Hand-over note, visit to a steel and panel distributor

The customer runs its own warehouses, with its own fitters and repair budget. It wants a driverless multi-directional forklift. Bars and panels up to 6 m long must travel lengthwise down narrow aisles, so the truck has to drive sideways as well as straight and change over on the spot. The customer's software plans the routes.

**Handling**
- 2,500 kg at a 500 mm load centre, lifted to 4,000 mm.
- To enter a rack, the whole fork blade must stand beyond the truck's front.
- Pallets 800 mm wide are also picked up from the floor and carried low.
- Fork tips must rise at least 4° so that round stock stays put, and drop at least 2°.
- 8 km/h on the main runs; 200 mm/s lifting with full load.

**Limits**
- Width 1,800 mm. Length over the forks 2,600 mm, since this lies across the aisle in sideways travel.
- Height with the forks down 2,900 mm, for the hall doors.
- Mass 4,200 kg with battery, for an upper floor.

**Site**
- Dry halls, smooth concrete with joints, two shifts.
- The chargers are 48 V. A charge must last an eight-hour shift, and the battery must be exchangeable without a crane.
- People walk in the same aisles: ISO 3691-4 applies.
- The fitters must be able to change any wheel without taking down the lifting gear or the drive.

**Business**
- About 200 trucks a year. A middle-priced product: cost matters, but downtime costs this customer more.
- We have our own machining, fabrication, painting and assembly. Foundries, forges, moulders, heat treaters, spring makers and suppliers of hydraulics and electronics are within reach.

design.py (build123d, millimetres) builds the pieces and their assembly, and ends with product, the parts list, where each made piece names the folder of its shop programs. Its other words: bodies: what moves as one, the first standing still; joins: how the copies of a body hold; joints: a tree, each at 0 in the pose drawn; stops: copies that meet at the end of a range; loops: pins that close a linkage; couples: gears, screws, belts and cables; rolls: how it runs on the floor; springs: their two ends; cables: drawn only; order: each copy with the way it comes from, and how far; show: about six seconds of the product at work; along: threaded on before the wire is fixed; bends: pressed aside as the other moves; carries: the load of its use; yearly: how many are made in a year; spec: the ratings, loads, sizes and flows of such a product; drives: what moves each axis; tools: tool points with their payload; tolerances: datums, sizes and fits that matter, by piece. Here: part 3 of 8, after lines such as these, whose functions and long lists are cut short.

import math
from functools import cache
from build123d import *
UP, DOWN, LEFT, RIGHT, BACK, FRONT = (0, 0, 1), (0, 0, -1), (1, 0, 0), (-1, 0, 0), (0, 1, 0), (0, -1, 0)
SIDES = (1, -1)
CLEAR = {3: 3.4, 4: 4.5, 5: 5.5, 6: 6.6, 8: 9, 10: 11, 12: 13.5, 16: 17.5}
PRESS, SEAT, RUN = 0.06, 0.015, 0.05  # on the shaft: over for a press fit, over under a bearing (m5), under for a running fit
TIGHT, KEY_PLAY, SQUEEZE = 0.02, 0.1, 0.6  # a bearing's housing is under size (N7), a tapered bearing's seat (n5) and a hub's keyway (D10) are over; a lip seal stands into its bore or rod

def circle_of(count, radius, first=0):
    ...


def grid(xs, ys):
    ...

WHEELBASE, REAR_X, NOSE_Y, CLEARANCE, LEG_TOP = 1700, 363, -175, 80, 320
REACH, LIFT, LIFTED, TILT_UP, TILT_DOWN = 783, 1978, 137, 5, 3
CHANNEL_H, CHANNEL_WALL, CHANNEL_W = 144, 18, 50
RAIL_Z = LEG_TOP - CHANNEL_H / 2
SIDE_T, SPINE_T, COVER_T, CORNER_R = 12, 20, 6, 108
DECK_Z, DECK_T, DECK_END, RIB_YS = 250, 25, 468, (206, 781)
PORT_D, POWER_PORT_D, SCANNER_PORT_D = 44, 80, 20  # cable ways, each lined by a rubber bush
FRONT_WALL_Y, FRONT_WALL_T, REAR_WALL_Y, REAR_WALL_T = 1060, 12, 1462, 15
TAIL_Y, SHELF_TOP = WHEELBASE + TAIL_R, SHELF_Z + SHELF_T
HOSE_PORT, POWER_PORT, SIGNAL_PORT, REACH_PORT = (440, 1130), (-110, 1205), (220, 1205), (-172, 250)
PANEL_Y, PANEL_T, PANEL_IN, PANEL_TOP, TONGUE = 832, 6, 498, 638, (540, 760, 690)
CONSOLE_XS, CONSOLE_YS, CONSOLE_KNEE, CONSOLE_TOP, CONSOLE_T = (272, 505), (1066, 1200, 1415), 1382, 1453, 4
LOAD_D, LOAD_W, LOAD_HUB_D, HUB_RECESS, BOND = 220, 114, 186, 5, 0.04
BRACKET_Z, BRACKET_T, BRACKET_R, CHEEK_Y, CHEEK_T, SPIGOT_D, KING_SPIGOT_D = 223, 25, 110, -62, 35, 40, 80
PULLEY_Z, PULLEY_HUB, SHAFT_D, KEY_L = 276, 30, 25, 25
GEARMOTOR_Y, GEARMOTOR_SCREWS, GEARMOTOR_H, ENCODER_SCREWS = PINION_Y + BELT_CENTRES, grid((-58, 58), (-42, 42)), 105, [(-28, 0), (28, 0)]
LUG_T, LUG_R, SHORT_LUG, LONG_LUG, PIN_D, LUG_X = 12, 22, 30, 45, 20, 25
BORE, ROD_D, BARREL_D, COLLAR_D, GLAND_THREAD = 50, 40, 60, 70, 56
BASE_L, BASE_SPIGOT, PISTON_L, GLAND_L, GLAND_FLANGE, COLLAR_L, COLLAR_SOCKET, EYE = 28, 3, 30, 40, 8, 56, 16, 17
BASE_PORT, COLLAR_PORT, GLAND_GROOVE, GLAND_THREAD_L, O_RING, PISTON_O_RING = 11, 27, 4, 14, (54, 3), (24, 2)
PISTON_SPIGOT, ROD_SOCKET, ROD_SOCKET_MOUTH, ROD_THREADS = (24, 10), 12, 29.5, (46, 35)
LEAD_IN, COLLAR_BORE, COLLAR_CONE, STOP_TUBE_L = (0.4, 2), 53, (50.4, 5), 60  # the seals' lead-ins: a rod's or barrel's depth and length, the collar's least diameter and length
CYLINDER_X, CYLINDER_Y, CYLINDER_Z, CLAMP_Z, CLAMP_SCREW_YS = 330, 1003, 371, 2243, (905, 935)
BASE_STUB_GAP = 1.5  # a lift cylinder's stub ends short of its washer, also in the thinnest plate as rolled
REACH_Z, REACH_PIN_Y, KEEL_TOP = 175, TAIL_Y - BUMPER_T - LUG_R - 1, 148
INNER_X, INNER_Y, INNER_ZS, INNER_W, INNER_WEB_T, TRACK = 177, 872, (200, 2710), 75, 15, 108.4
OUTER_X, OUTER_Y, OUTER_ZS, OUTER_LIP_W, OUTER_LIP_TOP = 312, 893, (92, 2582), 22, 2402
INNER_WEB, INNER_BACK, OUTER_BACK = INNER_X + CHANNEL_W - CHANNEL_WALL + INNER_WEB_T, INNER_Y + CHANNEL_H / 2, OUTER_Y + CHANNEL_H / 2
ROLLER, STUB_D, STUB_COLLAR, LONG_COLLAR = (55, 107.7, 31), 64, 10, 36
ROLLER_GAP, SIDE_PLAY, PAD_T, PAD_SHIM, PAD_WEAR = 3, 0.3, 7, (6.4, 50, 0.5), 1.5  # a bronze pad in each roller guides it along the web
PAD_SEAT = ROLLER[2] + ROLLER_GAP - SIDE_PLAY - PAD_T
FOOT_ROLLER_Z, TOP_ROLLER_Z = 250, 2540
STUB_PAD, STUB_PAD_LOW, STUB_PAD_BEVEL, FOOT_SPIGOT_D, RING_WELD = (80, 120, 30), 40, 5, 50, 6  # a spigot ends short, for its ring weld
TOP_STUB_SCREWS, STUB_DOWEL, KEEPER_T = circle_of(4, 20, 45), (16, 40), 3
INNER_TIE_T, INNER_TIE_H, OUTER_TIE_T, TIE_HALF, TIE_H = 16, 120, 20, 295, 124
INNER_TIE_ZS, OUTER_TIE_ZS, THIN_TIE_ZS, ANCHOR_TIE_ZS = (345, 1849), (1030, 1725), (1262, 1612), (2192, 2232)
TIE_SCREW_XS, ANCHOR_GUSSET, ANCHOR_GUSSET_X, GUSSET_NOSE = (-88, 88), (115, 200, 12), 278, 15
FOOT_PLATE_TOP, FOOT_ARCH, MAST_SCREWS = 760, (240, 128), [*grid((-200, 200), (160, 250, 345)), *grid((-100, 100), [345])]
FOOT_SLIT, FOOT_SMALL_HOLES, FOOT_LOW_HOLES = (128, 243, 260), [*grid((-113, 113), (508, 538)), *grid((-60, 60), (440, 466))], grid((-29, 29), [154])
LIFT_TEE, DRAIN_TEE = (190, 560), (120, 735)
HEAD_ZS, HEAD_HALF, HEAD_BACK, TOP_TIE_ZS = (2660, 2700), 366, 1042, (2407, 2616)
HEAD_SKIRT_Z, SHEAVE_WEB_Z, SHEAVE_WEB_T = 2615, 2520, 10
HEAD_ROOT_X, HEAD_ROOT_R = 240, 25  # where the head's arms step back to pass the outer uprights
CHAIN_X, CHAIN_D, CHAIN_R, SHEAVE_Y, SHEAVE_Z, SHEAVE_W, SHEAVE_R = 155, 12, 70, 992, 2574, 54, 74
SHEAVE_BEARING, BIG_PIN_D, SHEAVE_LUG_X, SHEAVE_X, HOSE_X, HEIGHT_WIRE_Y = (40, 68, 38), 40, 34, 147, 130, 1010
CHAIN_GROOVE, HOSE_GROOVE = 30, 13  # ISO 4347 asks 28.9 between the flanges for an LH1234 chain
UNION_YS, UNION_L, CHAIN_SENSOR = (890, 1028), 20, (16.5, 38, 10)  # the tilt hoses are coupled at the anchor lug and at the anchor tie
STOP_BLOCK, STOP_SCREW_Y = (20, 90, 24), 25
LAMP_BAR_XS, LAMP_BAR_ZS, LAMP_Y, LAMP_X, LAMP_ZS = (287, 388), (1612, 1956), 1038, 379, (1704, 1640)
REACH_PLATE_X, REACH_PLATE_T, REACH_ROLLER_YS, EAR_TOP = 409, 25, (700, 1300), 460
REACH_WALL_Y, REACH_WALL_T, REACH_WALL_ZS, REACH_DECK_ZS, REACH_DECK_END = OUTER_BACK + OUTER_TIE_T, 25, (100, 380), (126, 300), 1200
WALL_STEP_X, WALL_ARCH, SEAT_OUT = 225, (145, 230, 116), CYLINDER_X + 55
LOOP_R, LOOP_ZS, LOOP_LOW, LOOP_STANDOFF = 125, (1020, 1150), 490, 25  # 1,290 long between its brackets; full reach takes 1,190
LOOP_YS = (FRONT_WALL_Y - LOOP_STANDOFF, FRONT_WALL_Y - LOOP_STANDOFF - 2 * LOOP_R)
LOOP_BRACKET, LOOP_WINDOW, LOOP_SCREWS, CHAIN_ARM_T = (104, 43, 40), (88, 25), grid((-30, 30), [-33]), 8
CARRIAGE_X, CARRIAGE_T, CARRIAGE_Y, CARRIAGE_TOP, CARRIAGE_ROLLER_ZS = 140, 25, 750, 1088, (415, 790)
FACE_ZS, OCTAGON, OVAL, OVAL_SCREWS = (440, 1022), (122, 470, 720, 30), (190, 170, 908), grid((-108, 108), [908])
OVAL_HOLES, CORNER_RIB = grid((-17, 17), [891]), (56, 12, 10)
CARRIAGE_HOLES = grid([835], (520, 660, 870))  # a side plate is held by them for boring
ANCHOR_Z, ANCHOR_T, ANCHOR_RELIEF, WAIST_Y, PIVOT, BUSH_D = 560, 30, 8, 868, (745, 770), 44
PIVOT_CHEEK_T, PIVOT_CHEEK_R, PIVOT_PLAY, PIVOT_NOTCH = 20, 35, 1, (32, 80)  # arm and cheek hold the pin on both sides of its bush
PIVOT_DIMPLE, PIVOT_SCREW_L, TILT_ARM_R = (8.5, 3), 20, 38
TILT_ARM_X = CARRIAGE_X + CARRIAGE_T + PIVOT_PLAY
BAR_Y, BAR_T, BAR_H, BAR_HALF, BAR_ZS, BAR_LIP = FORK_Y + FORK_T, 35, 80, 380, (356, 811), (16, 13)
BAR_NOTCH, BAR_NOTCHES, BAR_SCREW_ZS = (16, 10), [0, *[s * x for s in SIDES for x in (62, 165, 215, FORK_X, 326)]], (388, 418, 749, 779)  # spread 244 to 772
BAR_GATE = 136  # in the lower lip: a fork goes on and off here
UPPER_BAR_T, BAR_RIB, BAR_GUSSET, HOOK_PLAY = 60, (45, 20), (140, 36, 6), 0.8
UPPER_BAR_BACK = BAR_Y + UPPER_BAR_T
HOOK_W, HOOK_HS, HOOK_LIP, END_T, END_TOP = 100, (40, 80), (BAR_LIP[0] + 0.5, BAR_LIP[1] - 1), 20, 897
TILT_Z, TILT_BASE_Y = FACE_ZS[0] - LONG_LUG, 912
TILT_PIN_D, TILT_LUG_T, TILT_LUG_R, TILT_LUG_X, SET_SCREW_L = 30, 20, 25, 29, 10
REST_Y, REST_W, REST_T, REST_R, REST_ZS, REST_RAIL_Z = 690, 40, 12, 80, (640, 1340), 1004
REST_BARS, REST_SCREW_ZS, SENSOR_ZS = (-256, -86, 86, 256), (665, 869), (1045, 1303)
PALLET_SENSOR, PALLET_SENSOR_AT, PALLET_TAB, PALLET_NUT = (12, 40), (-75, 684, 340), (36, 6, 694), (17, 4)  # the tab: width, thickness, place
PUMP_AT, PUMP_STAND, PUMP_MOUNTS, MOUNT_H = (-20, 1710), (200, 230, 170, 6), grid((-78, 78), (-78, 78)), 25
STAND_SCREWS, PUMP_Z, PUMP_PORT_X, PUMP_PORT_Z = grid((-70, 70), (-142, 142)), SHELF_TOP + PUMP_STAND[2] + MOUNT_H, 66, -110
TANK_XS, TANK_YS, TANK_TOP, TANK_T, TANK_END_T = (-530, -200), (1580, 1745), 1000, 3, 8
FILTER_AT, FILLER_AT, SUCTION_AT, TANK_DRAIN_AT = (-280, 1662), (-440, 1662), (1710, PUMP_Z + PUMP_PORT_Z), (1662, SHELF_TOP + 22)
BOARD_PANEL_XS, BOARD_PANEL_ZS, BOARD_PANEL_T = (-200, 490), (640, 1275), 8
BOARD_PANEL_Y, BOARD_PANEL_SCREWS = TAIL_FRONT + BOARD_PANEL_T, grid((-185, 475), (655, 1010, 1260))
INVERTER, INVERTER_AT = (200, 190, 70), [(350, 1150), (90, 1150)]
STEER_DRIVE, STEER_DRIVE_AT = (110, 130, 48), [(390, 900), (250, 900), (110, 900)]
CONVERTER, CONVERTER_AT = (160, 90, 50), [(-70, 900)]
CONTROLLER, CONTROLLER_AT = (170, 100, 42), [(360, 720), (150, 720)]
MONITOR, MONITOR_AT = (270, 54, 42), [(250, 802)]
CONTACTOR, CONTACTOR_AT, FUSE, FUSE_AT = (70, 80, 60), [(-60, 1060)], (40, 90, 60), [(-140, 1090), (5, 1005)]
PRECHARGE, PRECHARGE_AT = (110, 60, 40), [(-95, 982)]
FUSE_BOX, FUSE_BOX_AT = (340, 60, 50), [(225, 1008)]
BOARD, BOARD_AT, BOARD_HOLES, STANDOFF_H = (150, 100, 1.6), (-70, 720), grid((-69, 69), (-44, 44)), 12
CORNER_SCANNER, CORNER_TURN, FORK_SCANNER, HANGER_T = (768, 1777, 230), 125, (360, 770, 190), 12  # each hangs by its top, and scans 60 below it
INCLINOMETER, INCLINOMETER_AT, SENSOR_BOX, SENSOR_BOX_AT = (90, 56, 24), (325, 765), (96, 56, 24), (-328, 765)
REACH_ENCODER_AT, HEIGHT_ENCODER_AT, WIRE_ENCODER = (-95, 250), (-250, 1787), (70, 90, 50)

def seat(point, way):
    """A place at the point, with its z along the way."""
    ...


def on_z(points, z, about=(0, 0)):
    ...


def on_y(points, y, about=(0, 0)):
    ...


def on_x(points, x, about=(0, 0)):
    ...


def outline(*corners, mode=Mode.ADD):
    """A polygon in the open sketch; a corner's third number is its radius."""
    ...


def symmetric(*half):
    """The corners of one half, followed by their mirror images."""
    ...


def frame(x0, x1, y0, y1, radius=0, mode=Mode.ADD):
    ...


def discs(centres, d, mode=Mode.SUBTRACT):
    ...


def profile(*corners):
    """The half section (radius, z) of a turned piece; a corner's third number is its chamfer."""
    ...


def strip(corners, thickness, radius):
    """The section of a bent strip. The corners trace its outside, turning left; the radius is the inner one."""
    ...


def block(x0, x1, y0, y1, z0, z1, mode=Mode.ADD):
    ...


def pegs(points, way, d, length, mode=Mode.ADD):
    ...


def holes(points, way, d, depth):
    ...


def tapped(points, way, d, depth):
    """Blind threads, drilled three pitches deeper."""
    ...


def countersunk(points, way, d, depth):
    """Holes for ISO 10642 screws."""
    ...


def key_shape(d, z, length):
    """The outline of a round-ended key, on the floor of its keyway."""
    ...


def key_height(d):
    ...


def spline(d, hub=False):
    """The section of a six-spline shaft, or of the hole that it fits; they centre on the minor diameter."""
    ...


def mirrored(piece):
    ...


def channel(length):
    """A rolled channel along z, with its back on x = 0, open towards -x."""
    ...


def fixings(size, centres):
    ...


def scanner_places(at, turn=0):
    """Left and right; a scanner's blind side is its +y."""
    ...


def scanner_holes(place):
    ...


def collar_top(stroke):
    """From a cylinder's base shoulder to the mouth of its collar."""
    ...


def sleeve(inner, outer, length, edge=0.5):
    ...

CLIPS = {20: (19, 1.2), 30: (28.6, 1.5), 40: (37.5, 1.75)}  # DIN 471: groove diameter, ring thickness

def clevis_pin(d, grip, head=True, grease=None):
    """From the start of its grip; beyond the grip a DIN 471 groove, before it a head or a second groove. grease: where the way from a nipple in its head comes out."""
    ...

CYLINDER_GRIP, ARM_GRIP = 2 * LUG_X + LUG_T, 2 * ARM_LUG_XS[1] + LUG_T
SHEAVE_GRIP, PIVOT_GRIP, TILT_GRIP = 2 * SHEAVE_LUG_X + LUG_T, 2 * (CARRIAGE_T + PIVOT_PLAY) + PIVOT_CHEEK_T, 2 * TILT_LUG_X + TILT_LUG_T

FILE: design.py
@cache
def make_arm_pin():
    return clevis_pin(PIN_D, ARM_GRIP)


@cache
def make_sheave_pin():
    return clevis_pin(BIG_PIN_D, SHEAVE_GRIP, head=False)


@cache
def make_pivot_pin():
    """A set screw in its dimple locks it to the tilt arm, so that it turns only in the bush."""
    with BuildPart() as p:
        add(clevis_pin(BIG_PIN_D, PIVOT_GRIP, grease=1.5 * CARRIAGE_T + PIVOT_PLAY))
        holes([(BIG_PIN_D / 2, 0, CARRIAGE_T / 2)], RIGHT, *PIVOT_DIMPLE)
    return p.part


@cache
def make_tilt_pin():
    return clevis_pin(TILT_PIN_D, TILT_GRIP, grease=TILT_GRIP / 2)


# ---------------------------------------------------------------- cylinders, from the base's shoulder along z


def cylinder_base(stub, length):
    """Its bevel takes a weld through the barrel's whole wall, clear of the port."""
    top = BASE_L + BASE_SPIGOT
    with BuildPart() as p:
        revolve(profile((0, -length), (stub / 2, -length, 1), (stub / 2, 0), (BARREL_D / 2, 0, 1), (BARREL_D / 2, BASE_L, 4.5), (BORE / 2 - 0.1, BASE_L), (BORE / 2 - 0.1, top, 0.5), (0, top)), Axis.Z)
        holes([(0, 0, top)], DOWN, 10, top - BASE_PORT)
        holes([(BARREL_D / 2, 0, BASE_PORT)], RIGHT, 14, 15)
        holes([(BARREL_D / 2, 0, BASE_PORT)], RIGHT, 12.5, BARREL_D / 2 + 8)
    return p.part


@cache
def make_lift_base():
    with BuildPart() as p:
        add(cylinder_base(30, DECK_T - BASE_STUB_GAP))
        tapped([(0, 0, BASE_STUB_GAP - DECK_T)], UP, 12, 18)
    return p.part


@cache
def make_reach_base():
    with BuildPart() as p:
        add(cylinder_base(2 * LUG_X - LUG_T - 1, EYE + LUG_R))
        holes([(0, -LUG_X, -EYE - 1)], BACK, PIN_D, 2 * LUG_X)
    return p.part


def barrel(stroke):
    """The honed bore goes on past the piston's seal at full stroke, and ends in a lead-in that is wider than the collar's cone."""
    length, (depth, lead) = collar_top(stroke) - COLLAR_L + COLLAR_SOCKET - BASE_L, LEAD_IN
    with BuildPart() as p:
        revolve(profile((BORE / 2, 0), (BARREL_D / 2, 0), (BARREL_D / 2, length), (BORE / 2 + depth, length), (BORE / 2, length - lead)), Axis.Z)
    return p.part


@cache
def make_lift_barrel():
    return barrel(LIFT + STOP_TUBE_L)


@cache
def make_reach_barrel():
    return barrel(REACH)


@cache
def make_cylinder_collar():
    """From its mouth: O-ring seat, M56 x 1.5, relief, port, lead-in cone, socket for the barrel. The piston's seal passes thread and port without touching."""
    r, thread, socket, o_ring = COLLAR_D / 2, GLAND_THREAD / 2, COLLAR_SOCKET - COLLAR_L, O_RING[0] / 2 + 0.8 * O_RING[1]
    with BuildPart() as p:
        revolve(profile((BARREL_D / 2 + 0.1, -COLLAR_L), (r, -COLLAR_L, 1), (r, 0, 1), (o_ring, 0, 0.8), (o_ring, -GLAND_GROOVE), (thread, -GLAND_GROOVE), (thread, -GLAND_THREAD_L),
                        (thread + 0.3, -GLAND_THREAD_L), (thread + 0.3, -GLAND_THREAD_L - 4), (COLLAR_BORE / 2, -GLAND_THREAD_L - 4, 0.75), (COLLAR_BORE / 2, socket + COLLAR_CONE[1]),
                        (COLLAR_CONE[0] / 2, socket), (BARREL_D / 2 + 0.1, socket)), Axis.Z)
        holes([(r, 0, -COLLAR_PORT)], RIGHT, 14, 13)
    return p.part


@cache
def make_gland():
    r, thread, groove = ROD_D / 2 + RUN, GLAND_THREAD / 2, O_RING[0] / 2
    with BuildPart() as p:
        revolve(profile((r, -GLAND_L, 0.5), (23, -GLAND_L), (23, -GLAND_THREAD_L), (thread, -GLAND_THREAD_L, 1), (thread, -GLAND_GROOVE), (groove, -GLAND_GROOVE), (groove, 0), (34, 0),
                        (34, GLAND_FLANGE, 1), (24, GLAND_FLANGE), (24, 3), (r, 3), (r, -2), (24, -2), (24, -9), (r, -9)), Axis.Z)  # seats of the wiper and the rod seal
        holes(on_z(circle_of(2, 29), GLAND_FLANGE), DOWN, 5, 4)  # for a pin spanner
    return p.part


PISTON_WEB, PISTON_SEAL, PISTON_SEAL_D, GUIDE_ZS, GUIDE_RING = 13, (11, 19), 42, (4, 22), (46.9, 4)  # ISO 10766 guide rings


@cache
def make_piston():
    """Its spigot centres it in the rod; an O-ring round the spigot seals the screw's hole."""
    r, (floor, width), spigot, top = BORE / 2 - 0.4, GUIDE_RING, (PISTON_SPIGOT[0] - TIGHT) / 2, PISTON_L + PISTON_SPIGOT[1]
    grooves = sorted([(*PISTON_SEAL, PISTON_SEAL_D / 2), *[(z, z + width, floor / 2) for z in GUIDE_ZS]])
    rim = [corner for low, high, bottom in grooves for corner in ((r, low), (bottom, low), (bottom, high), (r, high))]
    with BuildPart() as p:
        revolve(profile((13, 0), (r, 0, 1), *rim, (r, PISTON_L, 1), (spigot, PISTON_L), (spigot, top, 1), (CLEAR[16] / 2, top),
                        (CLEAR[16] / 2, PISTON_L - PISTON_WEB), (13, PISTON_L - PISTON_WEB)), Axis.Z)
    return p.part


@cache
def make_stop_tube():
    """It keeps a lift piston away from its gland, so that the two guide the rod"""
    return sleeve(ROD_D + 0.4, BORE - 2, STOP_TUBE_L)


PISTON_TOP = BASE_L + BASE_SPIGOT + PISTON_L
REACH_BASE_Y = REACH_PIN_Y - EYE - 1
LIFT_ROD_L, REACH_ROD_L = HEAD_ZS[0] - CYLINDER_Z - PISTON_TOP - LIFTED, REACH_BASE_Y - PISTON_TOP - REACH_WALL_Y


def piston_rod(length):
    """A reamed socket in its ground end takes the piston; the far end leads the gland's seals on."""
    r, (depth, lead), socket, mouth = ROD_D / 2, LEAD_IN, PISTON_SPIGOT[0] / 2, ROD_SOCKET_MOUTH / 2
    with BuildPart() as p:
        revolve(profile((mouth, 0), (r, 0), (r, length - lead), (r - depth, length), (0, length), (0, ROD_SOCKET + 0.6 * socket), (socket, ROD_SOCKET), (socket, mouth - socket)), Axis.Z)
        tapped([(0, 0, 0)], UP, 16, ROD_THREADS[0])
        tapped([(0, 0, length)], DOWN, 16, ROD_THREADS[1])
    return p.part


@cache
def make_lift_rod():
    return piston_rod(LIFT_ROD_L)


@cache
def make_reach_rod():
    return piston_rod(REACH_ROD_L)


CLAMP_T = 20


@cache
def make_cylinder_clamp():
    """About the barrel's axis; its tab lies on the outer upright."""
    web = OUTER_X - CYLINDER_X
    with BuildPart() as p:
        with BuildSketch():
            outline((web, CLAMP_SCREW_YS[0] - 15 - CYLINDER_Y), (web + 16, CLAMP_SCREW_YS[0] - 15 - CYLINDER_Y), (web + 16, -48), (40, -30, 10), (40, 40, 30), (web, 40), (web, 0), (web, -36))
            discs([(0, 0)], BARREL_D + 0.4)
        extrude(amount=CLAMP_T / 2, both=True)
        split(bisect_by=Plane.YZ.offset(web), keep=Keep.TOP)
        holes(on_x(grid(CLAMP_SCREW_YS, [0]), web, (-CYLINDER_Y, 0)), LEFT, CLEAR[8], 16)
    return p.part


# ---------------------------------------------------------------- mast


@cache
def make_left_outer_upright():
    with BuildPart() as p:
        channel(OUTER_ZS[1] - OUTER_ZS[0])
        holes(on_x(TOP_STUB_SCREWS, 0, (INNER_Y - OUTER_Y, TOP_ROLLER_Z - OUTER_ZS[0])), RIGHT, CLEAR[12], CHANNEL_WALL)
        holes([(0, INNER_Y - OUTER_Y, TOP_ROLLER_Z - OUTER_ZS[0])], RIGHT, STUB_DOWEL[0], CHANNEL_WALL)
        holes(on_x(grid(CLAMP_SCREW_YS, [CLAMP_Z]), 0, (-OUTER_Y, -OUTER_ZS[0])), RIGHT, 8, CHANNEL_WALL)
    return p.part


@cache
def make_outer_lip():
    """It widens the front flange to a J-section, and ends under the top roller; a welded strip"""
    with BuildPart() as p:
        Box(OUTER_LIP_W, CHANNEL_WALL, OUTER_LIP_TOP - OUTER_ZS[0], align=(Align.CENTER, Align.CENTER, Align.MIN))
    return p.part


@cache
def make_right_outer_upright():
    return mirrored(make_left_outer_upright())


STOP_ZS = (CARRIAGE_ROLLER_ZS[0] - LIFTED - ROLLER[1] / 2 - STOP_BLOCK[2] / 2, CARRIAGE_ROLLER_ZS[1] + LIFT - LIFTED + ROLLER[1] / 2 + STOP_BLOCK[2] / 2)
STOP_X = INNER_WEB - INNER_WEB_T - STOP_BLOCK[0]
STOP_SCREWS = [(y, z - INNER_ZS[0]) for y, z in grid((-STOP_SCREW_Y, STOP_SCREW_Y), STOP_ZS)]


@cache
def make_inner_upright():
    """One rolled I-section, with the outer face of its web on x = 0."""
    inner, outer = INNER_X - INNER_WEB, INNER_X + INNER_W - INNER_WEB
    with BuildPart() as p:
        with BuildSketch():
            frame(inner, outer, -CHANNEL_H / 2, CHANNEL_H / 2)
            frame(inner - 5, -INNER_WEB_T, -TRACK / 2, TRACK / 2, 3, mode=Mode.SUBTRACT)
            frame(0, outer + 5, -TRACK / 2, TRACK / 2, 3, mode=Mode.SUBTRACT)
        extrude(amount=INNER_ZS[1] - INNER_ZS[0])
        holes(on_x(STOP_SCREWS, 0), RIGHT, 10, INNER_WEB_T)
    return p.part


@cache
def make_stop_block():
    with BuildPart() as p:
        Box(*STOP_BLOCK)
        holes(on_x(grid((-STOP_SCREW_Y, STOP_SCREW_Y), [0]), -STOP_BLOCK[0] / 2), LEFT, CLEAR[10], STOP_BLOCK[0])
    return p.part


def roller_stub(collar, pilot, spigot=SPIGOT_D):
    r, end = (ROLLER[0] + SEAT) / 2, collar + PAD_SEAT - PAD_SHIM[2]
    back = [(0, -pilot), (spigot / 2, -pilot, 1), (spigot / 2, 0)] if pilot else [(0, 0)]
    with BuildPart() as p:
        revolve(profile(*back, (STUB_D / 2, 0, 1), (STUB_D / 2, collar), (r, collar), (r, end, 1), (0, end)), Axis.Z)
        tapped([(0, 0, end)], DOWN, 6, 13)
    return p.part


@cache
def make_wear_pad():
    """Shims under it set the side play; its screw lies below the face that wears."""
    r = ROLLER[0] / 2 - 0.2
    with BuildPart() as p:
        revolve(profile((0, 0), (r, 0, 0.5), (r, PAD_T, 1), (0, PAD_T)), Axis.Z)
        holes([(0, 0, 0)], UP, CLEAR[6], PAD_T)
        with Locations(seat((0, 0, PAD_T), DOWN)):
            Cone(1.12 * 6 + PAD_WEAR, 3, 0.62 * 6 + PAD_WEAR, align=(Align.CENTER, Align.CENTER, Align.MIN), mode=Mode.SUBTRACT)
    return p.part


@cache
def make_roller_stub():
    return roller_stub(STUB_COLLAR, CARRIAGE_T - RING_WELD)


@cache
def make_foot_stub():
    """It is pressed into its pad and welded all round from behind, before the pad goes onto the upright."""
    return roller_stub(LONG_COLLAR - STUB_PAD[2], STUB_PAD[2] - RING_WELD, FOOT_SPIGOT_D + PRESS)


STUB_PAD_BACK = INNER_Y + TRACK / 2 - OUTER_Y


def stub_pad_blank():
    width, height, thickness = STUB_PAD
    with BuildPart() as p:
        with BuildSketch(Plane.YZ):
            frame(STUB_PAD_BACK - width, STUB_PAD_BACK, -STUB_PAD_LOW, height - STUB_PAD_LOW)
            discs([(0, 0)], FOOT_SPIGOT_D)
        extrude(amount=thickness / 2, both=True)
    return p.part


@cache
def make_stub_pad():
    """Three edges are welded to the upright's web. Of the fourth's bevels one clears the root, and one is welded to the flange"""
    with BuildPart() as p:
        add(stub_pad_blank())
        chamfer(p.edges().filter_by(Axis.Z).group_by(Axis.Y)[-1], STUB_PAD_BEVEL)
    return p.part


@cache
def make_top_stub():
    """A dowel takes its shear, four screws its moment."""
    with BuildPart() as p:
        add(roller_stub(LONG_COLLAR, 0))
        tapped(on_z(TOP_STUB_SCREWS, 0), UP, 12, 26)
        holes([(0, 0, 0)], UP, STUB_DOWEL[0], STUB_DOWEL[1] - CHANNEL_WALL + 0.5)
    return p.part


@cache
def make_dowel_keeper():
    with BuildPart() as p:
        with BuildSketch():
            Circle(STUB_D / 2)
            discs(TOP_STUB_SCREWS, CLEAR[12])
        extrude(amount=-KEEPER_T)
    return p.part

@cache
def make_mast_foot():
    (arch, height), (slit, low, high) = FOOT_ARCH, FOOT_SLIT
    with BuildPart() as p:
        with BuildSketch(Plane.XZ):
            outline(*symmetric((arch - 20, height, 20), (arch, OUTER_ZS[0]), (TIE_HALF, OUTER_ZS[0]), (TIE_HALF, FOOT_PLATE_TOP)))
            frame(-21, 21, 435, 526, 5, mode=Mode.SUBTRACT)
            outline(*symmetric((slit, low), (slit - high + low, high)), mode=Mode.SUBTRACT)
            discs([(50, 602)], 36)
            discs(FOOT_SMALL_HOLES, CLEAR[8])
            discs(FOOT_LOW_HOLES, CLEAR[10])
            discs([(0, REACH_Z)], CLEAR[16])
            discs(MAST_SCREWS, 16)
            discs([LIFT_TEE, DRAIN_TEE], 14)
        extrude(amount=OUTER_TIE_T / 2, both=True)
    return p.part


def tie(half, height, thickness, threads=()):
    with BuildPart() as p:
        with BuildSketch(Plane.XZ):
            frame(-half, half, 0, height)
            if threads:
                discs(threads, 5)
        extrude(amount=thickness / 2, both=True)
    return p.part


@cache
def make_outer_tie():
    return tie(TIE_HALF, TIE_H, OUTER_TIE_T, fixings(WIRE_ENCODER, [(HEIGHT_ENCODER_AT[0], HEIGHT_ENCODER_AT[1] - OUTER_TIE_ZS[1])]))


@cache
def make_thin_tie():
    return tie(TIE_HALF, 30, OUTER_TIE_T)


@cache
def make_inner_tie():
    with BuildPart() as p:
        add(tie(INNER_WEB - 8, INNER_TIE_H, INNER_TIE_T))
        tapped(on_z(grid(TIE_SCREW_XS, [0]), INNER_TIE_H), DOWN, 8, 16)
    return p.part


@cache
def make_anchor_tie():
    rear = SHEAVE_Y + CHAIN_R
    with BuildPart() as p:
        with BuildSketch():
            outline(*symmetric((OUTER_X - 4, OUTER_BACK), (OUTER_X - 4, OUTER_BACK + 8), (TIE_HALF, OUTER_BACK + 22), (TIE_HALF, rear + 30, 10)))
            discs(grid((-CHAIN_X, CHAIN_X), [rear]), CLEAR[16])
            discs(grid((-HOSE_X, HOSE_X), [UNION_YS[1]]), 14)  # for a hose union on each side
            discs([(0, rear)], 16)  # sensor cable
            discs([(HEIGHT_ENCODER_AT[0], HEIGHT_WIRE_Y)], 16)
        extrude(amount=ANCHOR_TIE_ZS[1] - ANCHOR_TIE_ZS[0])
    return p.part


@cache
def make_anchor_gusset():
    """It stands on the anchor tie, and leads the chain's pull into the upright"""
    depth, height, thickness = ANCHOR_GUSSET
    with BuildPart() as p:
        with BuildSketch(Plane.YZ):
            outline((0, 0), (depth, 0), (depth, GUSSET_NOSE), (GUSSET_NOSE, height), (0, height))
        extrude(amount=thickness / 2, both=True)
    return p.part


@cache
def make_cylinder_seat():
    """It stands on the reach wall, right under its cylinder."""
    with BuildPart() as p:
        with BuildSketch():
            outline((OUTER_X, OUTER_Y), (OUTER_X + 20, OUTER_Y), (SEAT_OUT, OUTER_BACK), (SEAT_OUT, CYLINDER_Y + 38, 20), (TIE_HALF, CYLINDER_Y + 38, 10), (TIE_HALF, OUTER_BACK), (OUTER_X, OUTER_BACK))
            discs([(CYLINDER_X, CYLINDER_Y)], 30.6)
        extrude(amount=DECK_T / 2, both=True)
    return p.part


@cache
def make_top_tie():
    with BuildPart() as p:
        with BuildSketch(Plane.XZ):
            frame(8 - INNER_WEB, INNER_WEB - 8, *TOP_TIE_ZS)
            for x in (-SHEAVE_X, 0, SHEAVE_X):
                frame(x - SHEAVE_W / 2 - 1, x + SHEAVE_W / 2 + 1, SHEAVE_Z - SHEAVE_R + 2, TOP_TIE_ZS[1], mode=Mode.SUBTRACT)
            frame(-SHEAVE_X, SHEAVE_X, SHEAVE_WEB_Z, TOP_TIE_ZS[1], mode=Mode.SUBTRACT)
        extrude(amount=INNER_TIE_T / 2, both=True)
    return p.part


@cache
def make_sheave_web():
    """It stands back on the top tie, between two sheaves."""
    half = (SHEAVE_X - SHEAVE_W) / 2 - 1
    with BuildPart() as p:
        with BuildSketch(Plane.XZ):
            frame(-half, half, SHEAVE_WEB_Z, TOP_TIE_ZS[1])
            discs([(0, 2558)], 56)
        extrude(amount=SHEAVE_WEB_T)
    return p.part


GUARD_SCREW_XS = (-22, 22)


@cache
def make_mast_head():
    clear = OUTER_BACK + 6
    with BuildPart() as p:
        with BuildSketch():
            outline(*symmetric((HEAD_ROOT_X, INNER_BACK), (HEAD_ROOT_X, clear, HEAD_ROOT_R), (HEAD_HALF, clear), (HEAD_HALF, HEAD_BACK)))
            discs(grid((-CYLINDER_X, CYLINDER_X), [CYLINDER_Y]), CLEAR[16])
        extrude(amount=HEAD_ZS[1] - HEAD_ZS[0])
        tapped(on_y(grid(GUARD_SCREW_XS, [20]), INNER_BACK), BACK, 6, 14)
    return p.part


@cache
def make_head_end():
    with BuildPart() as p:
        with BuildSketch(Plane.YZ):
            outline((OUTER_BACK + 6, HEAD_SKIRT_Z, 20), (HEAD_BACK, HEAD_SKIRT_Z, 20), (HEAD_BACK, INNER_ZS[1] + 4, 5), (OUTER_BACK + 6, INNER_ZS[1] + 4, 5))
        extrude(amount=SIDE_T / 2, both=True)
    return p.part


@cache
def make_head_back():
    with BuildPart() as p:
        with BuildSketch(Plane.XZ):
            outline((INNER_WEB + 4, HEAD_SKIRT_Z), (HEAD_HALF + SIDE_T, HEAD_SKIRT_Z, 25), (HEAD_HALF + SIDE_T, HEAD_ZS[1] - 10), (INNER_WEB + 4, HEAD_ZS[1] - 10))
        extrude(amount=PANEL_T / 2, both=True)
    return p.part


@cache
def make_sheave_lug():
    """About the sheave's axis."""
    front, top = INNER_BACK + INNER_TIE_T - SHEAVE_Y, HEAD_ZS[0] - SHEAVE_Z
    with BuildPart() as p:
        with BuildSketch(Plane.YZ):
            outline((front, -70), (36, -30, 25), (36, top), (front, top))
            discs([(0, 0)], BIG_PIN_D)
        extrude(amount=LUG_T / 2, both=True)
    return p.part


def sheave(*grooves):
    """Each groove by its middle and its width."""
    half, floor, seat_r, shoulder = SHEAVE_W / 2, CHAIN_R - CHAIN_D / 2, (SHEAVE_BEARING[1] - TIGHT) / 2, -SHEAVE_BEARING[2] / 2
    rim = [corner for z, w in grooves for corner in ((SHEAVE_R, z - w / 2), (floor, z - w / 2), (floor, z + w / 2), (SHEAVE_R, z + w / 2))]
    with BuildPart() as p:
        revolve(profile((seat_r, shoulder), (31, shoulder), (31, -half, 2), (SHEAVE_R, -half, 1), *rim, (SHEAVE_R, half, 1), (seat_r, half, 1)), Axis.Z)
    return p.part


@cache
def make_chain_sheave():
    return sheave((SHEAVE_X - CHAIN_X, CHAIN_GROOVE), (SHEAVE_X - HOSE_X, HOSE_GROOVE))


@cache
def make_cable_pulley():
    return sheave((0, 40))


SHEAVE_SPACER_L = SHEAVE_LUG_X - LUG_T / 2 - SHEAVE_BEARING[2] / 2 - 0.1


@cache
def make_sheave_spacer():
    return sleeve(BIG_PIN_D + 0.2, 50, SHEAVE_SPACER_L)


@cache
def make_pulley_guard():
    front = SHEAVE_Y - SHEAVE_R - 10
    with BuildPart() as p:
        with BuildSketch(Plane.YZ):
            strip([(INNER_BACK, HEAD_ZS[1]), (INNER_BACK, HEAD_ZS[0] - 2), (front, HEAD_ZS[0] - 20), (front, SHEAVE_Z + 40)][::-1], CONSOLE_T, CONSOLE_T)
        extrude(amount=35, both=True)
        holes(on_y(grid(GUARD_SCREW_XS, [HEAD_ZS[0] + 20]), INNER_BACK), FRONT, CLEAR[6], CONSOLE_T)
    return p.part


@cache
def make_chain_arm():
    """It reaches forward from the upright's web, and carries the moving end of the energy chain"""
    (width, _, height), face, low = LOOP_BRACKET, LOOP_YS[1] + LOOP_STANDOFF, LOOP_ZS[1] + LOOP_SCREWS[0][1] - 12
    with BuildPart() as p:
        with BuildSketch(Plane.XY.offset(low)):
            strip([(OUTER_X, OUTER_Y), (OUTER_X, face), (HOSE_PORT[0] + width / 2, face)], CHAIN_ARM_T, 1.5 * CHAIN_ARM_T)
        extrude(amount=LOOP_ZS[1] + height / 2 - low)
        holes(on_y(LOOP_SCREWS, face, (HOSE_PORT[0], LOOP_ZS[1])), BACK, 6, CHAIN_ARM_T)
    return p.part


LAMP_BAR_Z = sum(LAMP_BAR_ZS) / 2


@cache
def make_lamp_bar():
    """For the right side, about its middle height: it reaches from the ties round the cylinder."""
    (inner, outer), back = LAMP_BAR_XS, LAMP_Y + PANEL_T
    with BuildPart() as p:
        with BuildSketch():
            strip([(-inner, REACH_WALL_Y), (-inner, back), (-outer, back)], PANEL_T, PANEL_T)
        extrude(amount=LAMP_BAR_ZS[1] - LAMP_BAR_Z, both=True)
        holes(on_y(grid([-LAMP_X], LAMP_ZS), LAMP_Y, (0, -LAMP_BAR_Z)), BACK, 6, PANEL_T)
    return p.part


# ---------------------------------------------------------------- reach carriage


@cache
def make_reach_plate():
    front, rear, low, top = REACH_ROLLER_YS[0] - 50, REACH_ROLLER_YS[1] + 50, REACH_WALL_ZS[0], LEG_TOP - 10
    with BuildPart() as p:
        with BuildSketch(Plane.YZ):
            outline((front, 200, 20), (front + 110, low, 20), (REACH_DECK_END + 20, low, 20), (rear, 190, 20), (rear, top, 20), (FRONT_WALL_Y - 15, top, 10), (FRONT_WALL_Y - 25, EAR_TOP, 30),
                    (790, EAR_TOP, 40), (770, top, 20), (front, top, 30))
            discs(grid(REACH_ROLLER_YS, [RAIL_Z]), SPIGOT_D + 0.4)
        extrude(amount=REACH_PLATE_T / 2, both=True)
    return p.part


@cache
def make_reach_wall():
    """The mast stands on its shoulders, and is screwed to its face."""
    (low, top), shoulder, (near, far, crown) = REACH_WALL_ZS, CYLINDER_Z - DECK_T, WALL_ARCH
    with BuildPart() as p:
        with BuildSketch(Plane.XZ):
            outline(*symmetric((near, low), (near + 15, crown, 20), (far - 15, crown, 20), (far, low), (REACH_PLATE_X, low), (REACH_PLATE_X, shoulder), (WALL_STEP_X, shoulder, 5), (WALL_STEP_X, top, 10)))
            with Locations(*grid((-CYLINDER_X, CYLINDER_X), [shoulder])):  # round the cylinders' base washers
                RectangleRounded(50, 24, 3, mode=Mode.SUBTRACT)
            discs([(0, REACH_Z)], COLLAR_D + 10)
            discs(MAST_SCREWS, CLEAR[16])
        extrude(amount=REACH_WALL_T / 2, both=True)
    return p.part


@cache
def make_reach_deck():
    front = REACH_WALL_Y + REACH_WALL_T
    with BuildPart() as p:
        with BuildSketch():
            outline(*symmetric((REACH_PLATE_X, front), (REACH_PLATE_X, REACH_DECK_END), (REACH_PLATE_X - 60, REACH_DECK_END, 20), (200, REACH_DECK_END - 70, 60)))
        extrude(amount=OUTER_TIE_T / 2, both=True)
    return p.part


@cache
def make_scanner_hanger():
    """Its scanner looks forward between the legs, under the forks and their load"""
    x, y, _ = FORK_SCANNER
    with BuildPart() as p:
        with BuildSketch():
            outline((REACH_PLATE_X, y - 45), (REACH_PLATE_X, y + 45), (x - 44, y + 45, 30), (x - 44, y - 45, 30))
            discs(scanner_holes(scanner_places(FORK_SCANNER)[0]), CLEAR[5])
        extrude(amount=HANGER_T / 2, both=True)
    return p.part


# ---------------------------------------------------------------- fork carriage, tilt frame and forks


@cache
def make_carriage_side():
    (y, z), rear, low = PIVOT, INNER_Y + 36, CARRIAGE_ROLLER_ZS[0] - 50
    with BuildPart() as p:
        with BuildSketch(Plane.YZ):
            outline((CARRIAGE_Y - 5, low, 10), (rear, low, 25), (rear, low + 110, 10), (WAIST_Y, low + 150, 20), (WAIST_Y, z - 70, 20), (rear, z - 30, 10), (rear, z + 65, 25),
                    (CARRIAGE_Y + 45, CARRIAGE_TOP, 15), (CARRIAGE_Y - 5, CARRIAGE_TOP, 15), (CARRIAGE_Y - 5, z + 60, 20), (y - 33, z + 30, 30), (y - 33, z - 30, 30), (CARRIAGE_Y - 5, z - 60, 20))
            discs(grid([INNER_Y], CARRIAGE_ROLLER_ZS), SPIGOT_D + 0.4)
            discs([PIVOT], BUSH_D)
            discs(CARRIAGE_HOLES, 8)
        extrude(amount=CARRIAGE_T / 2, both=True)
    return p.part


@cache
def make_carriage_face():
    half, low, high, corner = OCTAGON
    with BuildPart() as p:
        with BuildSketch(Plane.XZ):
            frame(-CARRIAGE_X, CARRIAGE_X, *FACE_ZS)
            outline(*symmetric((half - corner, low), (half, low + corner), (half, high - corner), (half - corner, high)), mode=Mode.SUBTRACT)
            with Locations((0, OVAL[2])):
                SlotOverall(*OVAL[:2], mode=Mode.SUBTRACT)
            discs(OVAL_SCREWS, 6)
            with Locations(*grid((-CARRIAGE_X, CARRIAGE_X), [PIVOT[1]])):  # round the pivot cheeks
                RectangleRounded(2 * PIVOT_NOTCH[0], PIVOT_NOTCH[1], 10, mode=Mode.SUBTRACT)
        extrude(amount=OUTER_TIE_T / 2, both=True)
    return p.part


@cache
def make_corner_rib():
    with BuildPart() as p:
        Box(*CORNER_RIB, align=(Align.CENTER, Align.MAX, Align.MIN))
    return p.part


@cache
def make_oval_cover():
    with BuildPart() as p:
        with BuildSketch(Plane.XZ):
            with Locations((0, OVAL[2])):
                RectangleRounded(OVAL[0] + 50, OVAL[1] + 20, 40)
            discs([*OVAL_SCREWS, *OVAL_HOLES], CLEAR[6])
        extrude(amount=PANEL_T / 2, both=True)
    return p.part


@cache
def make_carriage_floor():
    with BuildPart() as p:
        with BuildSketch():
            outline(*symmetric((CARRIAGE_X, CARRIAGE_Y + OUTER_TIE_T), (CARRIAGE_X, INNER_Y + 30), (60, INNER_BACK - 7, 10)))
            discs(grid((-80, 80), [850]), 40)  # tilt hoses
        extrude(amount=CARRIAGE_T)
    return p.part


@cache
def make_anchor_lug():
    inner, outer = HOSE_X - 16, INNER_X - 3
    with BuildPart() as p:
        with BuildSketch():
            outline((inner, WAIST_Y - 50), (CARRIAGE_X, WAIST_Y - 50), (CARRIAGE_X, WAIST_Y), (outer, WAIST_Y), (outer, INNER_BACK - 4, 10), (inner, INNER_BACK - 4, 10))
            discs([(CARRIAGE_X, WAIST_Y)], ANCHOR_RELIEF)  # clears the side plate's edge
            discs([(CHAIN_X, SHEAVE_Y - CHAIN_R)], CLEAR[16])
            discs([(HOSE_X, UNION_YS[0])], 14)  # for a hose union on each side
        extrude(amount=ANCHOR_T / 2, both=True)
    return p.part


@cache
def make_tilt_arm():
    """The upper bar lies in its step."""
    (y, z), r, front, step, top = PIVOT, TILT_ARM_R, BAR_Y + BAR_T, BAR_ZS[1] - BAR_H, BAR_ZS[1] - BAR_LIP[1]
    with BuildPart() as p:
        with BuildSketch(Plane.YZ):
            outline((front, BAR_ZS[0] + 20), (front + 35, BAR_ZS[0] + 20, 10), (y + r, z - 80, 60), (y + r, z + r, r - 2), (UPPER_BAR_BACK + 14, z + r), (UPPER_BAR_BACK, top - 4),
                    (UPPER_BAR_BACK, step), (front, step))
            discs([PIVOT], BIG_PIN_D)
        extrude(amount=CARRIAGE_T / 2, both=True)
        holes([(0, *PIVOT)], UP, 8, r)
    return p.part


@cache
def make_pivot_cheek():
    (y, z), r = PIVOT, PIVOT_CHEEK_R
    with BuildPart() as p:
        with BuildSketch(Plane.YZ):
            outline((UPPER_BAR_BACK, z - 30), (y - 15, z - r), (y + r, z - r, r - 2), (y + r, z + r, r - 2), (y - 15, z + r, 20), (UPPER_BAR_BACK, z + 19))
            discs([PIVOT], BIG_PIN_D)
        extrude(amount=PIVOT_CHEEK_T / 2, both=True)
    return p.part


def fork_bar(thickness, screw_zs):
    """Along x, from its front face and the tip of its lip; the lip points up."""
    lip, height = BAR_LIP
    with BuildPart() as p:
        with BuildSketch(Plane.YZ):
            outline((0, -BAR_H), (thickness, -BAR_H), (thickness, -height), (lip, -height), (lip, 0), (0, 0))
        extrude(amount=BAR_HALF, both=True)
        for s in SIDES:
            tapped(on_x(grid([BAR_T / 2], screw_zs), s * BAR_HALF), (-s, 0, 0), 10, 20)
    return p.part


BAR_FIXINGS = fixings(INCLINOMETER, [INCLINOMETER_AT]) + fixings(SENSOR_BOX, [SENSOR_BOX_AT])


@cache
def make_upper_bar():
    with BuildPart() as p:
        add(fork_bar(UPPER_BAR_T, [z - BAR_ZS[1] for z in BAR_SCREW_ZS[2:]]))
        for x in BAR_NOTCHES:  # for the latch pins
            block(x - BAR_NOTCH[0] / 2, x + BAR_NOTCH[0] / 2, 0, BAR_LIP[0], -BAR_NOTCH[1], 0, Mode.SUBTRACT)
        tapped(on_y(BAR_FIXINGS, UPPER_BAR_T, (0, -BAR_ZS[1])), FRONT, 5, 10)
    return p.part


@cache
def make_lower_bar():
    with BuildPart() as p:
        add(fork_bar(BAR_T, [BAR_ZS[0] - z for z in BAR_SCREW_ZS[:2]]))
        block(-BAR_GATE / 2, BAR_GATE / 2, 0, BAR_LIP[0], -BAR_LIP[1], 0, Mode.SUBTRACT)
    return p.part


@cache
def make_bar_rib():
    """It stiffens the lower bar between the tilt arms, where the cylinder pushes."""
    with BuildPart() as p:
        Box(2 * TILT_ARM_X, *BAR_RIB, align=(Align.CENTER, Align.MIN, Align.MIN))
    return p.part


@cache
def make_bar_gusset():
    """It carries the rib on beyond a tilt arm, behind the fork's heel"""
    (length, root, tip), x, y = BAR_GUSSET, TILT_ARM_X + CARRIAGE_T, BAR_Y + BAR_T
    with BuildPart() as p:
        with BuildSketch():
            outline((x, y), (x + length, y), (x + length, y + tip), (x, y + root))
        extrude(amount=BAR_RIB[1] / 2, both=True)
    return p.part


@cache
def make_sensor_tab():
    """It hangs from the bar rib; its sensor looks under the lower bar for the pallet at the forks' heels"""
    half, z = PALLET_TAB[0] / 2, PALLET_SENSOR_AT[2]
    with BuildPart() as p:
        with BuildSketch(Plane.XZ):
            outline(*symmetric((half, z - 14, 10), (half, TILT_Z + TILT_LUG_R)))
            discs([(0, z)], PALLET_SENSOR[0] + 0.5)
        extrude(amount=PALLET_TAB[1], dir=BACK)
    return p.part


@cache
def make_left_end_plate():
    with BuildPart() as p:
        with BuildSketch(Plane.YZ):
            outline((BAR_Y + 1, BAR_ZS[0] + 12, 8), (REST_Y - 5, BAR_ZS[0] + 12, 8), (REST_Y + 22, REST_ZS[0] - 20, 30), (REST_Y + 22, END_TOP, 8), (BAR_Y + 1, END_TOP, 8))
            discs(grid([REST_Y], REST_SCREW_ZS), 12)
        extrude(amount=END_T)
        countersunk(on_x(grid([BAR_Y + BAR_T / 2], BAR_SCREW_ZS), END_T), RIGHT, 10, END_T)
    return p.part


@cache
def make_right_end_plate():
    return mirrored(make_left_end_plate())


REST_IN = BAR_HALF + END_T


@cache
def make_backrest_bow():
    with BuildPart() as p:
        with BuildSketch(Plane.XZ):
            strip(symmetric((REST_IN + REST_T, REST_ZS[0]), (REST_IN + REST_T, REST_ZS[1])), REST_T, REST_R - REST_T)
        extrude(amount=REST_W / 2, both=True)
        for s in SIDES:
            holes(on_x(grid([0], REST_SCREW_ZS), s * REST_IN), (s, 0, 0), CLEAR[12], REST_T)
    return p.part


@cache
def make_backrest_rail():
    with BuildPart() as p:
        Box(2 * REST_IN, REST_W, REST_T)
    return p.part


REST_BAR_ZS, SENSOR_SCREW_Z = (REST_RAIL_Z + REST_T / 2, REST_ZS[1] - REST_T), 13


def backrest_bar(screws):
    with BuildPart() as p:
        block(-REST_T / 2, REST_T / 2, -15, 15, *REST_BAR_ZS)
        if screws:
            holes(on_x(grid([0], screws), -REST_T / 2), LEFT, CLEAR[4], REST_T)
    return p.part


@cache
def make_backrest_bar():
    return backrest_bar([])


@cache
def make_sensor_bar():
    return backrest_bar([z + s * SENSOR_SCREW_Z for z in SENSOR_ZS for s in SIDES])


# ---------------------------------------------------------------- hydraulic and electric bay


@cache
def make_pump_stand():
    width, span, height, t = PUMP_STAND
    with BuildPart() as p:
        with BuildSketch(Plane.YZ):
            strip(symmetric((span / 2 + 48, t), (span / 2, t), (span / 2, height)), t, t)
        extrude(amount=width / 2, both=True)
        holes([(0, 0, height)], DOWN, 160, t)
        holes(on_z(PUMP_MOUNTS, height), DOWN, CLEAR[8], t)
        holes(on_z(STAND_SCREWS, 0), UP, CLEAR[8], t)
        with BuildSketch(Plane.XZ):
            outline(*symmetric((22, 45, 10), (55, height - 40, 10)))
        extrude(amount=span / 2, both=True, mode=Mode.SUBTRACT)
    return p.part


TANK_LID_Z = TANK_TOP - TANK_END_T
TANK_PATH = [(TANK_YS[0], TANK_LID_Z), (TANK_YS[0], SHELF_TOP), (TANK_YS[1], SHELF_TOP), (TANK_YS[1], TANK_LID_Z)]


@cache
def make_tank_shell():
    """Back and floor."""
    with BuildPart() as p:
        with BuildSketch(Plane.YZ.offset(TANK_XS[0] + TANK_END_T)):
            strip([(TANK_YS[0] + TANK_T, SHELF_TOP), *TANK_PATH[2:]], TANK_T, TANK_T)
        extrude(amount=TANK_XS[1] - TANK_XS[0] - 2 * TANK_END_T)
    return p.part


@cache
def make_tank_front():
    with BuildPart() as p:
        with BuildSketch(Plane.XZ):
            frame(TANK_XS[0] + TANK_END_T, TANK_XS[1] - TANK_END_T, SHELF_TOP, TANK_LID_Z)
        extrude(amount=TANK_T / 2, both=True)
    return p.part


def tank_end(port):
    with BuildPart() as p:
        with BuildSketch(Plane.YZ):
            outline(*TANK_PATH)
            discs([port], 24)
        extrude(amount=TANK_END_T / 2, both=True)
    return p.part


@cache
def make_suction_end():
    return tank_end(SUCTION_AT)


@cache
def make_drain_end():
    return tank_end(TANK_DRAIN_AT)


FILTER_SCREWS = circle_of(2, 50)


@cache
def make_tank_lid():
    with BuildPart() as p:
        with BuildSketch():
            frame(*TANK_XS, *TANK_YS)
            discs([FILTER_AT], 70)
            discs([(FILTER_AT[0] + x, FILTER_AT[1] + y) for x, y in FILTER_SCREWS], 8)
            discs([FILLER_AT], 14)
        extrude(amount=TANK_END_T)
    return p.part


BOXES = [(INVERTER, INVERTER_AT), (STEER_DRIVE, STEER_DRIVE_AT), (CONVERTER, CONVERTER_AT), (CONTROLLER, CONTROLLER_AT), (CONTACTOR, CONTACTOR_AT), (FUSE, FUSE_AT), (FUSE_BOX, FUSE_BOX_AT),
         (PRECHARGE, PRECHARGE_AT), (MONITOR, MONITOR_AT)]
BOX_SCREWS = [hole for size, centres in BOXES for hole in fixings(size, centres)]
STANDOFFS = [(BOARD_AT[0] + x, BOARD_AT[1] + z) for x, z in BOARD_HOLES]


@cache
def make_controller_panel():
    with BuildPart() as p:
        with BuildSketch(Plane.XZ):
            frame(*BOARD_PANEL_XS, *BOARD_PANEL_ZS, 8)
            discs([POWER_PORT], POWER_PORT_D)
            discs([SIGNAL_PORT], PORT_D)
            discs(BOARD_PANEL_SCREWS, CLEAR[8])
            discs(BOX_SCREWS, 5)
            discs(STANDOFFS, 3)
        extrude(amount=BOARD_PANEL_T / 2, both=True)
    return p.part


@cache
def make_valve_board():
    with BuildPart() as p:
        with BuildSketch():
            Rectangle(*BOARD[:2])
            discs(BOARD_HOLES, 3.2)
        extrude(amount=BOARD[2])
    return p.part


# ---------------------------------------------------------------- bought parts


def hexagon(across, z, height, mode=Mode.ADD):
    with BuildSketch(Plane.XY.offset(z)) as shape:
        RegularPolygon(across / 2, 6, major_radius=False)
    extrude(shape.sketch, height, dir=UP, mode=mode)


@cache
def make_screw(standard, d, length):
    head = {3: 5.5, 4: 7, 5: 8.5, 6: 10, 8: 13, 10: 16, 12: 18, 16: 24}[d]
    shank = [(0, -length), (d / 2, -length, 0.12 * d)]
    with BuildPart() as p:
        if standard == "ISO4762":
            revolve(profile(*shank, (d / 2, 0), (head / 2, 0), (head / 2, d, 0.1 * d), (0, d)), Axis.Z)
            hexagon(0.8 * d, 0.45 * d, d, Mode.SUBTRACT)
        elif standard == "ISO10642":
            revolve(profile(*shank, (d / 2, -0.62 * d), (1.12 * d, 0), (0, 0)), Axis.Z)
            hexagon(0.62 * d, -0.44 * d, d, Mode.SUBTRACT)
        elif standard == "ISO4026":
            revolve(profile(*shank, (d / 2, 0, 0.08 * d), (0, 0)), Axis.Z)
            hexagon(0.5 * d, -0.5 * d, d, Mode.SUBTRACT)
        elif standard == "ISO7380":
            revolve(profile(*shank, (d / 2, 0), (0.875 * d, 0), (0.875 * d, 0.12 * d), (0.68 * d, 0.37 * d), (0.4 * d, 0.55 * d), (0, 0.55 * d)), Axis.Z)
            hexagon(0.62 * d, 0.22 * d, d, Mode.SUBTRACT)
        else:
            revolve(profile(*shank, (d / 2, 0), (0, 0)), Axis.Z)
            hexagon(head, 0, 0.64 * d)
    return p.part


@cache
def make_ring(inner, outer, width):
    with BuildPart() as p:
        revolve(profile((inner / 2, 0), (outer / 2, 0), (outer / 2, width), (inner / 2, width)), Axis.Z)
    return p.part


@cache
def make_hose_grommet(slot, wall):
    """It lines a slot, with a lip on each side of the wall."""
    with BuildPart() as p:
        for grown, start, length in ((0, 0, wall), (10, -3, 3), (10, wall, 3)):
            with BuildSketch(Plane.XY.offset(start)):
                SlotOverall(slot[0] + grown, slot[1] + grown)
                SlotOverall(slot[0] - 4, slot[1] - 4, mode=Mode.SUBTRACT)
            extrude(amount=length)
    return p.part


@cache
def make_cable_bush(hole, length):
    """From under its flange."""
    r = (hole + SQUEEZE) / 2
    with BuildPart() as p:
        revolve(profile((hole / 2 - 2, -length), (r, -length, 0.5), (r, 0), (hole / 2 + 4, 0), (hole / 2 + 4, 3), (hole / 2 - 2, 3, 1)), Axis.Z)
    return p.part


@cache
def make_lip_seal(shaft, outer, width):
    return make_ring(shaft - 2 * SQUEEZE, outer, width)


def race(bearing):
    """The diameter at which the two rings of a bearing meet."""
    return (bearing[0] + bearing[1]) / 2


def make_inner(bearing):
    return make_ring(bearing[0], race(bearing), bearing[2])


def make_outer(bearing):
    return make_ring(race(bearing) + 0.1, bearing[1], bearing[2])


def make_cone(bearing):
    return make_ring(bearing[0], race(bearing), bearing[3])


def make_cup(bearing):
    return make_ring(race(bearing) + 0.1, bearing[1], bearing[4])


@cache
def make_roller():
    return sleeve(*ROLLER, edge=2)


@cache
def make_tyre(hub, outer, width):
    inner = hub + BOND
    edge = (outer - inner) / 6
    with BuildPart() as p:
        with BuildSketch(Plane.XZ):
            outline((inner / 2, -width / 2), (outer / 2, 2 - width / 2, edge), (outer / 2, width / 2 - 2, edge), (inner / 2, width / 2))
        revolve(axis=Axis.Z)
    return p.part


@cache
def make_key(d, length):
    """As it lies in a shaft along z, about its middle."""
    with BuildPart() as p:
        extrude(key_shape(d, 0, length), key_height(d))
    return p.part


@cache
def make_circlip(d):
    with BuildPart() as p:
        with BuildSketch():
            Circle(0.6 * d)
            Circle(CLIPS[d][0] / 2, mode=Mode.SUBTRACT)
            frame(-2, 2, 0, d, mode=Mode.SUBTRACT)
        extrude(amount=CLIPS[d][1])
    return p.part


NUTS = {8: (13, 6.8), 16: (24, 14.8)}  # ISO 4032: across the flats, height
WHEEL_WASHER, SLOT_WASHER = (17, 30, 3), (10.5, 25, 4)


@cache
def make_nut(d):
    across, height = NUTS[d]
    with BuildPart() as p:
        hexagon(across, 0, height)
        holes([(0, 0, 0)], UP, d, height)
    return p.part


@cache
def make_locknut():
    with BuildPart() as p:
        revolve(profile((30, 0), (35, 0), (40, 3), (40, 11), (30, 11)), Axis.Z)
        with PolarLocations(40, 4):
            Box(6, 7, 30, mode=Mode.SUBTRACT)
    return p.part


@cache
def make_o_ring(radius, cord):
    with BuildPart() as p:
        Torus(radius, cord / 2)
    return p.part


@cache
def make_peg(d, length):
    with BuildPart() as p:
        revolve(profile((0, 0), (d / 2, 0, 0.8), (d / 2, length, 0.8), (0, length)), Axis.Z)
    return p.part


def make_dowel(d, length):
    """Ground to m6, for a hole reamed H7."""
    return make_peg(d + SEAT, length)


BUFFER_D, BUFFER_L = 25, 40  # the front reach rollers squeeze the buffers before the piston meets its gland


@cache
def make_buffer():
    with BuildPart() as p:
        revolve(profile((0, -10), (4, -10), (4, 0), (BUFFER_D / 2, 0), (BUFFER_D / 2, BUFFER_L, 3), (0, BUFFER_L)), Axis.Z)
    return p.part


def keyed_end(shoulder, length, way, d=SHAFT_D):
    """A motor's shaft end with its key and its M8 centre hole."""
    pegs([(0, 0, shoulder)], (0, 0, way), d, length)
    extrude(key_shape(d, shoulder + way * length / 2, min(KEY_L, length - 3.5)), key_height(d))
    tapped([(0, 0, shoulder + way * length)], (0, 0, -way), 8, 17)


def splined_end(shoulder, length, way, d=SHAFT_D):
    """A shaft end with six splines and its M8 centre hole."""
    extrude(Plane.XY.offset(shoulder) * spline(d), length, dir=(0, 0, way))
    tapped([(0, 0, shoulder + way * length)], (0, 0, -way), 8, 17)


LEG_MOTOR_END, LEG_MOTOR_Z, OUTPUT_D = 235, -GEARMOTOR_H / 2 - 4, 33
